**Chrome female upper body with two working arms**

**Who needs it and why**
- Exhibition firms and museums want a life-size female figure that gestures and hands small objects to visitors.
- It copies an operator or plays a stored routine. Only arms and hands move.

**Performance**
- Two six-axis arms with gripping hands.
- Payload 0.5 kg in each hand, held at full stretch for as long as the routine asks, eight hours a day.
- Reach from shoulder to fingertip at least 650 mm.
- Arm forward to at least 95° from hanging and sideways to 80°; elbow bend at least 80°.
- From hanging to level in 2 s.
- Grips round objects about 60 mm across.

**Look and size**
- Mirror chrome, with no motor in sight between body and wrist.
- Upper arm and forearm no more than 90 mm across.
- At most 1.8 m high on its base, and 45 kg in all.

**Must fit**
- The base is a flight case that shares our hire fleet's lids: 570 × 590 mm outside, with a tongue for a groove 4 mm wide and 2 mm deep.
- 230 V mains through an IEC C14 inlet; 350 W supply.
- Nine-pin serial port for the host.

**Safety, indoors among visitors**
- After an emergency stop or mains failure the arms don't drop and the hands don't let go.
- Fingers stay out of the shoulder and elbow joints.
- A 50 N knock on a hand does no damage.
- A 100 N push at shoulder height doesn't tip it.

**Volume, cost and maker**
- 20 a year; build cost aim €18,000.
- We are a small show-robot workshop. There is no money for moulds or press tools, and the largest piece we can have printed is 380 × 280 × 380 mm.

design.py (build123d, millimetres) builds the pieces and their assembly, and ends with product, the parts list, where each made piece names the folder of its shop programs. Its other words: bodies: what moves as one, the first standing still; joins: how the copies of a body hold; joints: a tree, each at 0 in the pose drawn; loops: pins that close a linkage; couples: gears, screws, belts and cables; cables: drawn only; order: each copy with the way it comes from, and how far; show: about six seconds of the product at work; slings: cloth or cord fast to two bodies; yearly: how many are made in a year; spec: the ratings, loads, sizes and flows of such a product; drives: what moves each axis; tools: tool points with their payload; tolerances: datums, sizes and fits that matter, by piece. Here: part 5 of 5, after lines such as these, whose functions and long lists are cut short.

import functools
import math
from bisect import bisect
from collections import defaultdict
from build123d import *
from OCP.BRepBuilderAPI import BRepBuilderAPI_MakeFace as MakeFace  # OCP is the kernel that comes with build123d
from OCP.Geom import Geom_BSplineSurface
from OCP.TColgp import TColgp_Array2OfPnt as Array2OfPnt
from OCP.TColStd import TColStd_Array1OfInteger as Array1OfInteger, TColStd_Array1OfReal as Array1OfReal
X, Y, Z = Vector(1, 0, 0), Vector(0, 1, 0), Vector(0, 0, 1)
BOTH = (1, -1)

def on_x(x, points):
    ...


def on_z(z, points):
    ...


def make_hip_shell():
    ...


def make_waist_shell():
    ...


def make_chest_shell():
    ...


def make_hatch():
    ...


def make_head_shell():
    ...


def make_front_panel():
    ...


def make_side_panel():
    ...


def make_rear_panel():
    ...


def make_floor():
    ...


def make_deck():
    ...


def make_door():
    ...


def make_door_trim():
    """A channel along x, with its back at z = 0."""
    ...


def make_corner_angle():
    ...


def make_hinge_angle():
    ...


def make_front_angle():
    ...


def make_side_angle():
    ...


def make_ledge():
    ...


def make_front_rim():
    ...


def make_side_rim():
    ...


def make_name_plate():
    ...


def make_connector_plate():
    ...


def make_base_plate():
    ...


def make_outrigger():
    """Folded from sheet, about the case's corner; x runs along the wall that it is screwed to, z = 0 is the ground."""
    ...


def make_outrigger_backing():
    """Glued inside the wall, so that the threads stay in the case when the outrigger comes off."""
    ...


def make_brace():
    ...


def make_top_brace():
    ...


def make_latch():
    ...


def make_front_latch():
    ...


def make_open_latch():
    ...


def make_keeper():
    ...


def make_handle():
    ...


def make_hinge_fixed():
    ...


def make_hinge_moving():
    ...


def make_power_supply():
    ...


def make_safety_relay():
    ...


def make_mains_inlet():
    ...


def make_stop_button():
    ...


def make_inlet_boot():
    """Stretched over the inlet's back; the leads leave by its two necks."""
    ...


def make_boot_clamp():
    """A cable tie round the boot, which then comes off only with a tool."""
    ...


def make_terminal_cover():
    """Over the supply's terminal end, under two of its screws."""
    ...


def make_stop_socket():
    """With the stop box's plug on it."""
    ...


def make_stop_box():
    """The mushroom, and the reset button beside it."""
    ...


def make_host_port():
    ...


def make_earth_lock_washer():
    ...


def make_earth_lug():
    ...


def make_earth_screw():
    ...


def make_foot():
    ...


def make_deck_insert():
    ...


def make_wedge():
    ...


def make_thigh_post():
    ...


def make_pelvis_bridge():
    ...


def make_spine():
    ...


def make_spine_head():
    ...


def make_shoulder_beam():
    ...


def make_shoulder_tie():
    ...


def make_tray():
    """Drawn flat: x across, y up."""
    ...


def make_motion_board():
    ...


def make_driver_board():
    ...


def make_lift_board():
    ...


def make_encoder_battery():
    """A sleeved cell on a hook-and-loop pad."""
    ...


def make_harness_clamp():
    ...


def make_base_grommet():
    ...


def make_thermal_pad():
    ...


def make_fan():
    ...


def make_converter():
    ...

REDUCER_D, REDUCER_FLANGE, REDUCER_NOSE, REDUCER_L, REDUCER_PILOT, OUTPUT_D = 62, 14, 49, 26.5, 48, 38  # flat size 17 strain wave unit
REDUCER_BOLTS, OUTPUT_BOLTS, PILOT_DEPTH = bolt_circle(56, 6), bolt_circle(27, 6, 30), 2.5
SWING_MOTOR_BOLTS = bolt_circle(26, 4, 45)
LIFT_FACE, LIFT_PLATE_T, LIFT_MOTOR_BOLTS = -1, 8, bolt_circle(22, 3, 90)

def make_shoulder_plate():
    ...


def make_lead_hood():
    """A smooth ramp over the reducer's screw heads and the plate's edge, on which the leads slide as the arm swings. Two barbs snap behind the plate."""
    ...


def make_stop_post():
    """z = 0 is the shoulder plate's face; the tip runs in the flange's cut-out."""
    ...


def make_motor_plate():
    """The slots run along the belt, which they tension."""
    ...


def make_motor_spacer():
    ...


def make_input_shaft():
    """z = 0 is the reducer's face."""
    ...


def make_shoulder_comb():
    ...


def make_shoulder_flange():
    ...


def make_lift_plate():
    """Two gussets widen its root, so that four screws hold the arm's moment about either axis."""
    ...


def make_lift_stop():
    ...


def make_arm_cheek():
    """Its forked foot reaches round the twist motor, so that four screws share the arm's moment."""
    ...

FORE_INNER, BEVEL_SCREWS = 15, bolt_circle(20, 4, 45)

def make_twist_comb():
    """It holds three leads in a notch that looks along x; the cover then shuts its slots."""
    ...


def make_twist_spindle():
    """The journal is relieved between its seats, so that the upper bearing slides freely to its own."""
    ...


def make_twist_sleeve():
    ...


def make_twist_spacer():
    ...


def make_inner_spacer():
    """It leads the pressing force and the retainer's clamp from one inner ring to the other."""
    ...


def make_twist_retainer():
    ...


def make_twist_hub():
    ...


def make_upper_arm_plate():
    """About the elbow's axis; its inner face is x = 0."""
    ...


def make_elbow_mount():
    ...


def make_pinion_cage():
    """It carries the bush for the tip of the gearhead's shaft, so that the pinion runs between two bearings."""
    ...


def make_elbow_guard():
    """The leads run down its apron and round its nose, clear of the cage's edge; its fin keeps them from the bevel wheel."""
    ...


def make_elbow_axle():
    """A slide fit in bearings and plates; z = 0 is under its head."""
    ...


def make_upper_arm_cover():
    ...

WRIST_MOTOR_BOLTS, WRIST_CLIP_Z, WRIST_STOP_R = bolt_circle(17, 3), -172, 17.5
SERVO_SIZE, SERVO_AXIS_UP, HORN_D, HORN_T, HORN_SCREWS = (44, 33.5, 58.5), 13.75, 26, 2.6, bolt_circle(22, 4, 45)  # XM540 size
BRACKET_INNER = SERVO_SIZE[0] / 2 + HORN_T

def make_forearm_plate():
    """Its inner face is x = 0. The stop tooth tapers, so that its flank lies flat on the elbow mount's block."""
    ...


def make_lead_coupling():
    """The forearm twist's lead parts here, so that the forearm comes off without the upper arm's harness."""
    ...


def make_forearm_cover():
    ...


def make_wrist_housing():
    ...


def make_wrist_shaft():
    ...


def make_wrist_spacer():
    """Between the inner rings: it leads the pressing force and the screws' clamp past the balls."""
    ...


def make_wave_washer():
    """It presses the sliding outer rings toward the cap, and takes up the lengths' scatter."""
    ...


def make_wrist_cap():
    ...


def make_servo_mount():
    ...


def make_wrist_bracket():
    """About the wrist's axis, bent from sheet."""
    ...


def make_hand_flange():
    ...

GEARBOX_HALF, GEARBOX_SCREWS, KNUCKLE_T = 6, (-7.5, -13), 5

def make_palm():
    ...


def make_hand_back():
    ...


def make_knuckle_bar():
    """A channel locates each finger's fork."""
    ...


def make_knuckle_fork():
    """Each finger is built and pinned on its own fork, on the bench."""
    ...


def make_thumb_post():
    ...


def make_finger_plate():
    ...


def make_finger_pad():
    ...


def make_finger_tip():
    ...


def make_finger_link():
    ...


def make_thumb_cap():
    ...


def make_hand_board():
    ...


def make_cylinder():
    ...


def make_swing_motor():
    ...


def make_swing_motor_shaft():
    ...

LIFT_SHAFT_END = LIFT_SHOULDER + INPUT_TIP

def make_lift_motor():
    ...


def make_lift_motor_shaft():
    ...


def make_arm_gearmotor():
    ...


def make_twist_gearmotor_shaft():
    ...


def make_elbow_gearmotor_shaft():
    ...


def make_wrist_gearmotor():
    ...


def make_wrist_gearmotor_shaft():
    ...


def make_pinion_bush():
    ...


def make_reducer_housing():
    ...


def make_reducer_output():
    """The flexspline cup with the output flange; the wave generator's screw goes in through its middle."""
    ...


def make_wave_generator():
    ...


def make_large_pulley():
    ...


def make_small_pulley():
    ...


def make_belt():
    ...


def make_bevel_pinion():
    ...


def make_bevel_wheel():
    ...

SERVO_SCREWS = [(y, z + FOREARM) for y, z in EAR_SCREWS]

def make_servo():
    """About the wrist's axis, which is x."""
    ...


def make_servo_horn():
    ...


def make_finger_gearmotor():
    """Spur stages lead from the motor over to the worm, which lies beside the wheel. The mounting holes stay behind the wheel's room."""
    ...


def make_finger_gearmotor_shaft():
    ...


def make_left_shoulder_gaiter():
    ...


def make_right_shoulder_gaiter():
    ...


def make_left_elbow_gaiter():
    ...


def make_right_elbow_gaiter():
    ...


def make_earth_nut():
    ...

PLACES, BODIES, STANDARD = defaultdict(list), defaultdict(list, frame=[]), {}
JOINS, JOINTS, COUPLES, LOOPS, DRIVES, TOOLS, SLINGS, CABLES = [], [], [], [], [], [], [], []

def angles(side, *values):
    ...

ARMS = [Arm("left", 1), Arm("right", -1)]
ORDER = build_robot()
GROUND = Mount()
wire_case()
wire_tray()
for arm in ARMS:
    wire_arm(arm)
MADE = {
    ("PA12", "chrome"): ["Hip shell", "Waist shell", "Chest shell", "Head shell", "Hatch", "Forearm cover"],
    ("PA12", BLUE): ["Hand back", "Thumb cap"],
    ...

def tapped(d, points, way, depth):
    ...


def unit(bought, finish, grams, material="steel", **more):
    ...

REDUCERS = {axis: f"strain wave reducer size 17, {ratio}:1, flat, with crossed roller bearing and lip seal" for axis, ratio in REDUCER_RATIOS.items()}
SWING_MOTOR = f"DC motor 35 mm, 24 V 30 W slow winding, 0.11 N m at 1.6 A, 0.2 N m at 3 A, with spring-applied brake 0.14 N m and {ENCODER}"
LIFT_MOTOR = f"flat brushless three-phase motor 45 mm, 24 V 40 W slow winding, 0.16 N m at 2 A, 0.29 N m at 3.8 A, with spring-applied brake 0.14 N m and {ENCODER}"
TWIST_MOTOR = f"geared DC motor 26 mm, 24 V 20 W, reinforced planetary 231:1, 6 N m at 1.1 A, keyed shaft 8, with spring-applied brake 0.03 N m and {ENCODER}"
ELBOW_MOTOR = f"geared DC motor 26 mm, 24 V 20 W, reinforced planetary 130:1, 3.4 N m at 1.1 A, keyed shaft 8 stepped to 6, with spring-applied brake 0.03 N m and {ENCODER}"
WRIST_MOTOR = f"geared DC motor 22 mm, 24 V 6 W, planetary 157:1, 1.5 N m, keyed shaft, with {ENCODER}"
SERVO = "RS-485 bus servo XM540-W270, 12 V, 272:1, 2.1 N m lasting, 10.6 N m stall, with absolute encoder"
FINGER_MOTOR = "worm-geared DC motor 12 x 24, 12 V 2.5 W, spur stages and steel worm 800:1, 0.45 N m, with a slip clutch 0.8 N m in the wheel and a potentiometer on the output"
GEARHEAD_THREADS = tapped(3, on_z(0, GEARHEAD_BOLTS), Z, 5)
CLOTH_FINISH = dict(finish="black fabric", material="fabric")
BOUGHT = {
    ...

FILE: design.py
    **{f"{axis} {name}": unit(bought, "steel", grams, **more) for axis, bought in REDUCERS.items()
       for name, grams, more in (("reducer housing", 270, {}), ("reducer output", 140, {"threads": tapped(4, on_z(REDUCER_L, OUTPUT_BOLTS), Z, 9)}), ("wave generator", 50, {}))},
    "Swing motor": unit(SWING_MOTOR, "black paint", 410, threads=tapped(3, on_z(0, SWING_MOTOR_BOLTS), Z, 5)), "Swing motor shaft": unit(SWING_MOTOR, "steel", 7),
    "Lift motor": unit(LIFT_MOTOR, "black paint", 200, threads=tapped(3, on_z(0, LIFT_MOTOR_BOLTS), Z, 5)), "Lift motor shaft": unit(LIFT_MOTOR, "steel", 9, threads=tapped(3, [(0, 0, LIFT_SHAFT_END)], Z, 8)),
    "Twist gearmotor": unit(TWIST_MOTOR, "steel", 235, threads=GEARHEAD_THREADS), "Twist gearmotor shaft": unit(TWIST_MOTOR, "steel", 14),
    "Elbow gearmotor": unit(ELBOW_MOTOR, "steel", 235, threads=GEARHEAD_THREADS), "Elbow gearmotor shaft": unit(ELBOW_MOTOR, "steel", 11),
    "Wrist gearmotor": unit(WRIST_MOTOR, "steel", 110, threads=tapped(2, on_z(0, WRIST_MOTOR_BOLTS), Z, 5)), "Wrist gearmotor shaft": unit(WRIST_MOTOR, "steel", 2.5),
    "Wrist servo": unit(SERVO, "black paint", 150, "aluminium", threads=[t for k in BOTH for t in tapped(2.5, on_x(k * SERVO_SIZE[0] / 2, SERVO_SCREWS), X * k, 6)]),
    "Wrist servo horn": unit(SERVO, "aluminium", 15, "aluminium", threads=[t for k in BOTH for t in tapped(2.5, on_x(k * BRACKET_INNER, HORN_SCREWS), X * k, HORN_T - 0.1)]),
    "Finger gearmotor": unit(FINGER_MOTOR, "steel", 26, threads=tapped(2, [(x, -GEARBOX_HALF, 0) for x in GEARBOX_SCREWS], -Y, 3.8)), "Finger gearmotor shaft": unit(FINGER_MOTOR, "steel", 2),
    "Large pulley": unit("timing pulley HTD 3M, 40 teeth, 6 bore", "aluminium", 26, "aluminium", threads=tapped(3, [(7, 0, 11)], X, 4)),
    "Small pulley": unit("timing pulley HTD 3M, 20 teeth, 6 bore, one flange", "aluminium", 8, "aluminium", threads=tapped(3, [(7, 0, 11)], X, 4)),
    "Lead coupling": unit("in-line plug and socket, 2 x 5 pins at 2 mm, 2 A, latching, on a self-adhesive holder", "black plastic", 2, "PA6"),
    "Lift stop": unit("polyurethane bumper pad 6 x 2, 90 Shore A", "black rubber", 0.1, "rubber"),
    "Wave washer": unit("wave washer for a 27 mm bearing seat, 23.5 x 26.8 x 0.3, free height 2, 25 N at 1", "blackened steel", 0.3, "spring steel"),
    "Belt": unit("toothed belt HTD 207-3M-6, 3 mm pitch", "black rubber", 3, "rubber"),
    "Bevel pinion": unit("bevel gear module 1, 20 teeth, hardened C45, 6 bore with keyway", "blackened steel", 13),
    "Pinion bush": unit("flanged plain bearing bush 6 x 8 x 8, sintered bronze, oiled", "bronze", 1.6, "sintered bronze"),
    "Bevel wheel": unit("bevel gear module 1, 40 teeth, hardened C45, with four M3 in its soft hub", "blackened steel", 52, threads=tapped(3, on_z(FORE_INNER, BEVEL_SCREWS), Z, 6.5)),
    **{f"{side} shoulder gaiter": {"bought": "pleated fabric bellows 105 x 130, pleated all round", "grams": 35, **CLOTH_FINISH} for side in ("Left", "Right")},
    **{f"{side} elbow gaiter": {"bought": "pleated fabric bellows 70 x 75, 130 drawn out", "grams": 15, **CLOTH_FINISH} for side in ("Left", "Right")},
    "Red cylinder": unit("foam toy block, cylinder", "#e0202c plastic", 15, "foam", prop=True), "Green wedge": unit("foam toy block, wedge", "#7cb820 plastic", 15, "foam", prop=True),
}
PIECES = {name: {"folder": name.lower().replace(" ", "_"), "material": material, "finish": finish} for (material, finish), names in MADE.items() for name in names}
PIECES |= BOUGHT | {name: {"bought": bought} for name, (bought, _) in STANDARD.items()}
for name in STANDARD:
    if name.startswith("Stop buffer"):
        PIECES[name] |= {"finish": "black rubber", "material": "rubber"}
    elif name.startswith("Cable clip"):
        PIECES[name] |= {"finish": "black plastic", "material": "PA6"}
    elif name.startswith(("Bearing", "Stop pin", "Large washer")):
        PIECES[name] |= {"finish": "steel", "material": "steel"}
    elif name.startswith(("Button screw", "Cap screw M2")):  # the heads on hands and wrists are bright
        PIECES[name] |= {"finish": "zinc steel"}


def copies(name, piece=None):
    piece = piece or STANDARD[name][1]()
    return [where * piece for where in PLACES[name]]


if __name__ == "__main__":
    assembly = Compound(children=[
        *copies("Floor", make_floor()),  # Floor
        *copies("Front panel", make_front_panel()),  # Front panel
        *copies("Front angle", make_front_angle()),  # Front angle
        *copies("Side panel", make_side_panel()),  # Side panel
        *copies("Side angle", make_side_angle()),  # Side angle
        *copies("Rear panel", make_rear_panel()),  # Rear panel
        *copies("Corner angle", make_corner_angle()),  # Corner angle
        *copies("Front rim", make_front_rim()),  # Front rim
        *copies("Side rim", make_side_rim()),  # Side rim
        *copies("Hinge angle", make_hinge_angle()),  # Hinge angle
        *copies("Top brace", make_top_brace()),  # Top brace
        *copies("Brace", make_brace()),  # Brace
        *copies("Latch", make_latch()),  # Latch
        *copies("Ledge", make_ledge()),  # Ledge
        *copies("Handle", make_handle()),  # Handle
        *copies("Front latch", make_front_latch()),  # Front latch
        *copies("Open latch", make_open_latch()),  # Open latch
        *copies("Foot", make_foot()),  # Foot
        *copies("Outrigger", make_outrigger()),  # Outrigger
        *copies("Outrigger backing", make_outrigger_backing()),  # Outrigger backing
        *copies("Hinge fixed leaf", make_hinge_fixed()),  # Hinge fixed leaf
        *copies("Hinge moving leaf", make_hinge_moving()),  # Hinge moving leaf
        *copies("Door", make_door()),  # Door
        *copies("Door trim", make_door_trim()),  # Door trim
        *copies("Keeper", make_keeper()),  # Keeper
        *copies("Connector plate", make_connector_plate()),  # Connector plate
        *copies("Mains inlet", make_mains_inlet()),  # Mains inlet
        *copies("Emergency stop button", make_stop_button()),  # Emergency stop button
        *copies("Host port", make_host_port()),  # Host port
        *copies("Stop socket", make_stop_socket()),  # Stop socket
        *copies("Inlet boot", make_inlet_boot()),  # Inlet boot
        *copies("Boot clamp", make_boot_clamp()),  # Boot clamp
        *copies("Earth lock washer", make_earth_lock_washer()),  # Earth lock washer
        *copies("Earth lug", make_earth_lug()),  # Earth lug
        *copies("Earth nut", make_earth_nut()),  # Earth nut
        *copies("Power supply", make_power_supply()),  # Power supply
        *copies("Safety relay", make_safety_relay()),  # Safety relay
        *copies("Terminal cover", make_terminal_cover()),  # Terminal cover
        *copies("Deck", make_deck()),  # Deck
        *copies("Hip shell", make_hip_shell()),  # Hip shell
        *copies("Name plate", make_name_plate()),  # Name plate
        *copies("Base plate", make_base_plate()),  # Base plate
        *copies("Base grommet", make_base_grommet()),  # Base grommet
        *copies("Deck insert", make_deck_insert()),  # Deck insert
        *copies("Earth screw", make_earth_screw()),  # Earth screw
        *copies("Thigh post", make_thigh_post()),  # Thigh post
        *copies("Tray", make_tray()),  # Tray
        *copies("Thermal pad", make_thermal_pad()),  # Thermal pad
        *copies("Driver board", make_driver_board()),  # Driver board
        *copies("Lift board", make_lift_board()),  # Lift board
        *copies("Motion board", make_motion_board()),  # Motion board
        *copies("Fan", make_fan()),  # Fan
        *copies("Converter", make_converter()),  # Converter
        *copies("Encoder battery", make_encoder_battery()),  # Encoder battery
        *copies("Spine", make_spine()),  # Spine
        *copies("Pelvis bridge", make_pelvis_bridge()),  # Pelvis bridge
        *copies("Spine head", make_spine_head()),  # Spine head
        *copies("Waist shell", make_waist_shell()),  # Waist shell
        *copies("Chest shell", make_chest_shell()),  # Chest shell
        *copies("Head shell", make_head_shell()),  # Head shell
        *copies("Shoulder plate", make_shoulder_plate()),  # Shoulder plate
        *copies("Swing motor", make_swing_motor()),  # Swing motor
        *copies("Swing motor shaft", make_swing_motor_shaft()),  # Swing motor shaft
        *copies("Small pulley", make_small_pulley()),  # Small pulley
        *copies("Motor plate", make_motor_plate()),  # Motor plate
        *copies("Motor spacer", make_motor_spacer()),  # Motor spacer
        *copies("Shoulder beam", make_shoulder_beam()),  # Shoulder beam
        *copies("Shoulder tie", make_shoulder_tie()),  # Shoulder tie
        *copies("Input shaft", make_input_shaft()),  # Input shaft
        *copies("Large pulley", make_large_pulley()),  # Large pulley
        *copies("Belt", make_belt()),  # Belt
        *copies("Swing reducer housing", make_reducer_housing()),  # Swing reducer housing
        *copies("Swing reducer output", make_reducer_output()),  # Swing reducer output
        *copies("Swing wave generator", make_wave_generator()),  # Swing wave generator
        *copies("Lead hood", make_lead_hood()),  # Lead hood
        *copies("Stop post", make_stop_post()),  # Stop post
        *copies("Lift motor", make_lift_motor()),  # Lift motor
        *copies("Lift motor shaft", make_lift_motor_shaft()),  # Lift motor shaft
        *copies("Lift reducer housing", make_reducer_housing()),  # Lift reducer housing
        *copies("Lift reducer output", make_reducer_output()),  # Lift reducer output
        *copies("Lift wave generator", make_wave_generator()),  # Lift wave generator
        *copies("Shoulder flange", make_shoulder_flange()),  # Shoulder flange
        *copies("Shoulder comb", make_shoulder_comb()),  # Shoulder comb
        *copies("Lift plate", make_lift_plate()),  # Lift plate
        *copies("Lift stop", make_lift_stop()),  # Lift stop
        *copies("Lead coupling", make_lead_coupling()),  # Lead coupling
        *copies("Twist spindle", make_twist_spindle()),  # Twist spindle
        *copies("Arm cheek", make_arm_cheek()),  # Arm cheek
        *copies("Twist sleeve", make_twist_sleeve()),  # Twist sleeve
        *copies("Twist hub", make_twist_hub()),  # Twist hub
        *copies("Twist comb", make_twist_comb()),  # Twist comb
        *copies("Twist gearmotor", make_arm_gearmotor()),  # Twist gearmotor
        *copies("Twist gearmotor shaft", make_twist_gearmotor_shaft()),  # Twist gearmotor shaft
        *copies("Elbow gearmotor", make_arm_gearmotor()),  # Elbow gearmotor
        *copies("Elbow gearmotor shaft", make_elbow_gearmotor_shaft()),  # Elbow gearmotor shaft
        *copies("Bevel pinion", make_bevel_pinion()),  # Bevel pinion
        *copies("Twist spacer", make_twist_spacer()),  # Twist spacer
        *copies("Inner spacer", make_inner_spacer()),  # Inner spacer
        *copies("Elbow mount", make_elbow_mount()),  # Elbow mount
        *copies("Pinion cage", make_pinion_cage()),  # Pinion cage
        *copies("Pinion bush", make_pinion_bush()),  # Pinion bush
        *copies("Elbow guard", make_elbow_guard()),  # Elbow guard
        *copies("Twist retainer", make_twist_retainer()),  # Twist retainer
        *copies("Upper arm plate", make_upper_arm_plate()),  # Upper arm plate
        *copies("Upper arm cover", make_upper_arm_cover()),  # Upper arm cover
        *copies("Wrist housing", make_wrist_housing()),  # Wrist housing
        *copies("Wrist shaft", make_wrist_shaft()),  # Wrist shaft
        *copies("Wrist gearmotor", make_wrist_gearmotor()),  # Wrist gearmotor
        *copies("Wrist gearmotor shaft", make_wrist_gearmotor_shaft()),  # Wrist gearmotor shaft
        *copies("Forearm plate", make_forearm_plate()),  # Forearm plate
        *copies("Bevel wheel", make_bevel_wheel()),  # Bevel wheel
        *copies("Elbow axle", make_elbow_axle()),  # Elbow axle

        *copies("Wrist spacer", make_wrist_spacer()),  # Wrist spacer
        *copies("Wave washer", make_wave_washer()),  # Wave washer
        *copies("Wrist cap", make_wrist_cap()),  # Wrist cap
        *copies("Forearm cover", make_forearm_cover()),  # Forearm cover
        *copies("Wrist servo", make_servo()),  # Wrist servo
        *copies("Wrist servo horn", make_servo_horn()),  # Wrist servo horn
        *copies("Servo mount", make_servo_mount()),  # Servo mount
        *copies("Palm", make_palm()),  # Palm
        *copies("Knuckle bar", make_knuckle_bar()),  # Knuckle bar
        *copies("Knuckle fork", make_knuckle_fork()),  # Knuckle fork
        *copies("Thumb post", make_thumb_post()),  # Thumb post
        *copies("Finger gearmotor", make_finger_gearmotor()),  # Finger gearmotor
        *copies("Finger gearmotor shaft", make_finger_gearmotor_shaft()),  # Finger gearmotor shaft
        *copies("Finger plate", make_finger_plate()),  # Finger plate
        *copies("Finger tip", make_finger_tip()),  # Finger tip
        *copies("Finger link", make_finger_link()),  # Finger link
        *copies("Finger pad", make_finger_pad()),  # Finger pad
        *copies("Thumb cap", make_thumb_cap()),  # Thumb cap
        *copies("Hand board", make_hand_board()),  # Hand board
        *copies("Hand back", make_hand_back()),  # Hand back
        *copies("Hand flange", make_hand_flange()),  # Hand flange
        *copies("Wrist bracket", make_wrist_bracket()),  # Wrist bracket
        *copies("Left shoulder gaiter", make_left_shoulder_gaiter()),  # Left shoulder gaiter
        *copies("Left elbow gaiter", make_left_elbow_gaiter()),  # Left elbow gaiter
        *copies("Red cylinder", make_cylinder()),  # Red cylinder
        *copies("Harness clamp", make_harness_clamp()),  # Harness clamp
        *copies("Right shoulder gaiter", make_right_shoulder_gaiter()),  # Right shoulder gaiter
        *copies("Right elbow gaiter", make_right_elbow_gaiter()),  # Right elbow gaiter
        *copies("Green wedge", make_wedge()),  # Green wedge
        *copies("Stop box", make_stop_box()),  # Stop box
        *copies("Hatch", make_hatch()),  # Hatch
        *copies("Bearing 6704 inner ring"),  # Bearing 6704 inner ring
        *copies("Bearing 6704 outer ring"),  # Bearing 6704 outer ring
        *copies("Bearing 6806 inner ring"),  # Bearing 6806 inner ring
        *copies("Bearing 6806 outer ring"),  # Bearing 6806 outer ring
        *copies("Bearing 696 inner ring"),  # Bearing 696 inner ring
        *copies("Bearing 696 outer ring"),  # Bearing 696 outer ring
        *copies("Bearing F688 inner ring"),  # Bearing F688 inner ring
        *copies("Bearing F688 outer ring"),  # Bearing F688 outer ring
        *copies("Button screw M2.5x12, thread lock"),  # Button screw M2.5x12, thread lock
        *copies("Button screw M2.5x8, thread lock"),  # Button screw M2.5x8, thread lock
        *copies("Button screw M3x10, thread lock"),  # Button screw M3x10, thread lock
        *copies("Button screw M3x16, thread lock"),  # Button screw M3x16, thread lock
        *copies("Button screw M3x6, thread lock"),  # Button screw M3x6, thread lock
        *copies("Button screw M4x12, thread lock"),  # Button screw M4x12, thread lock
        *copies("Cable clip 4"),  # Cable clip 4
        *copies("Cable clip 5"),  # Cable clip 5
        *copies("Cable clip 7"),  # Cable clip 7
        *copies("Cable clip 8"),  # Cable clip 8
        *copies("Cap screw M10x25, thread lock"),  # Cap screw M10x25, thread lock
        *copies("Cap screw M10x35"),  # Cap screw M10x35
        *copies("Cap screw M2.5x4"),  # Cap screw M2.5x4
        *copies("Cap screw M2.5x6"),  # Cap screw M2.5x6
        *copies("Cap screw M2.5x8, thread lock"),  # Cap screw M2.5x8, thread lock
        *copies("Cap screw M2x6"),  # Cap screw M2x6
        *copies("Cap screw M2x6, thread lock"),  # Cap screw M2x6, thread lock
        *copies("Cap screw M2x8"),  # Cap screw M2x8
        *copies("Cap screw M3x10, thread lock"),  # Cap screw M3x10, thread lock
        *copies("Cap screw M3x14"),  # Cap screw M3x14
        *copies("Cap screw M3x16"),  # Cap screw M3x16
        *copies("Cap screw M3x20"),  # Cap screw M3x20
        *copies("Cap screw M3x25"),  # Cap screw M3x25
        *copies("Cap screw M3x25, thread lock"),  # Cap screw M3x25, thread lock
        *copies("Cap screw M3x6"),  # Cap screw M3x6
        *copies("Cap screw M3x8, thread lock"),  # Cap screw M3x8, thread lock
        *copies("Cap screw M4x10"),  # Cap screw M4x10
        *copies("Cap screw M4x10, thread lock"),  # Cap screw M4x10, thread lock
        *copies("Cap screw M4x12, thread lock"),  # Cap screw M4x12, thread lock
        *copies("Cap screw M4x30"),  # Cap screw M4x30
        *copies("Cap screw M5x16"),  # Cap screw M5x16
        *copies("Cap screw M5x16, thread lock"),  # Cap screw M5x16, thread lock
        *copies("Cap screw M5x25"),  # Cap screw M5x25
        *copies("Cap screw M5x30"),  # Cap screw M5x30
        *copies("Cap screw M6x25"),  # Cap screw M6x25
        *copies("Cap screw M6x30"),  # Cap screw M6x30
        *copies("Cap screw M6x50"),  # Cap screw M6x50
        *copies("Cap screw M8x16, thread lock"),  # Cap screw M8x16, thread lock
        *copies("Clinch nut M5"),  # Clinch nut M5
        *copies("Countersunk screw M3x10"),  # Countersunk screw M3x10
        *copies("Countersunk screw M3x12, thread lock"),  # Countersunk screw M3x12, thread lock
        *copies("Countersunk screw M3x6"),  # Countersunk screw M3x6
        *copies("Countersunk screw M3x8"),  # Countersunk screw M3x8
        *copies("Countersunk screw M4x10, thread lock"),  # Countersunk screw M4x10, thread lock
        *copies("Countersunk screw M4x12"),  # Countersunk screw M4x12
        *copies("Countersunk screw M5x16, thread lock"),  # Countersunk screw M5x16, thread lock
        *copies("Countersunk screw M5x25"),  # Countersunk screw M5x25
        *copies("Dowel 2x10"),  # Dowel 2x10
        *copies("Dowel 2x12"),  # Dowel 2x12
        *copies("Dowel 3x12"),  # Dowel 3x12
        *copies("Dowel 3x18"),  # Dowel 3x18
        *copies("E-clip 6"),  # E-clip 6
        *copies("Earth stud"),  # Earth stud
        *copies("Insert M4"),  # Insert M4
        *copies("Large washer M3"),  # Large washer M3
        *copies("Large washer M4"),  # Large washer M4
        *copies("Rivet 4x10.5"),  # Rivet 4x10.5
        *copies("Rivet 4x11"),  # Rivet 4x11
        *copies("Rivet 4x11.5"),  # Rivet 4x11.5
        *copies("Rivet 4x12"),  # Rivet 4x12
        *copies("Rivet 4x13"),  # Rivet 4x13
        *copies("Rivet 4x13.5"),  # Rivet 4x13.5
        *copies("Set screw M3x20, thread lock"),  # Set screw M3x20, thread lock
        *copies("Set screw M3x4, thread lock"),  # Set screw M3x4, thread lock
        *copies("Set screw M4x8, thread lock"),  # Set screw M4x8, thread lock
        *copies("Standoff"),  # Standoff
        *copies("Stop buffer 3"),  # Stop buffer 3
        *copies("Stop buffer 4"),  # Stop buffer 4
        *copies("Stop buffer 6"),  # Stop buffer 6
        *copies("Stop pin 3x12"),  # Stop pin 3x12
        *copies("Stop pin 4x16"),  # Stop pin 4x16
        *copies("Tapping screw 3.5x13"),  # Tapping screw 3.5x13
        *copies("Tapping screw 4.2x16"),  # Tapping screw 4.2x16
    ])

fingers = lambda side, amount: {f"{side} {name}": amount for name in ("finger 1", "finger 2", "finger 3", "thumb")}
OFFER = angles("right", 65, 4, -20, 15, -70, 30) | angles("left", 35, 5, -40, 50, -70, -40)
product = {
    "name": "RAMeX two-arm humanoid mannequin robot",
    "yearly": 20,
    "pieces": PIECES,
    "bodies": dict(BODIES),
    "joins": JOINS,
    "joints": JOINTS,
    "couples": COUPLES,
    "loops": LOOPS,
    "drives": DRIVES,
    "tools": TOOLS,
    "slings": SLINGS,
    "cables": CABLES,
    "order": ORDER,
    "show": [
        {"move": angles("right", 35, 0, -20, 65, 60, 0) | angles("left", 10, 25, 10, 40, 0, 0), "seconds": 1.6},
        {"move": OFFER, "seconds": 1.6},
        {"move": OFFER | fingers("right", -28) | fingers("left", -28), "seconds": 0.7},
        {"move": OFFER | fingers("right", 0) | fingers("left", 0), "seconds": 0.7},
        {"move": angles("right", *[0] * 6) | angles("left", *[0] * 6), "seconds": 1.6},
    ],
    "tolerances": {"together": [["Twist spindle", "Arm cheek"], ["Elbow mount", "Pinion cage"], ["Twist hub", "Upper arm plate"]]},  # each piece's program reams the pin holes; the reamer is run through the screwed pair once more
    "spec": {"grams": 41000, "volts": 230, "watts": 350},
}
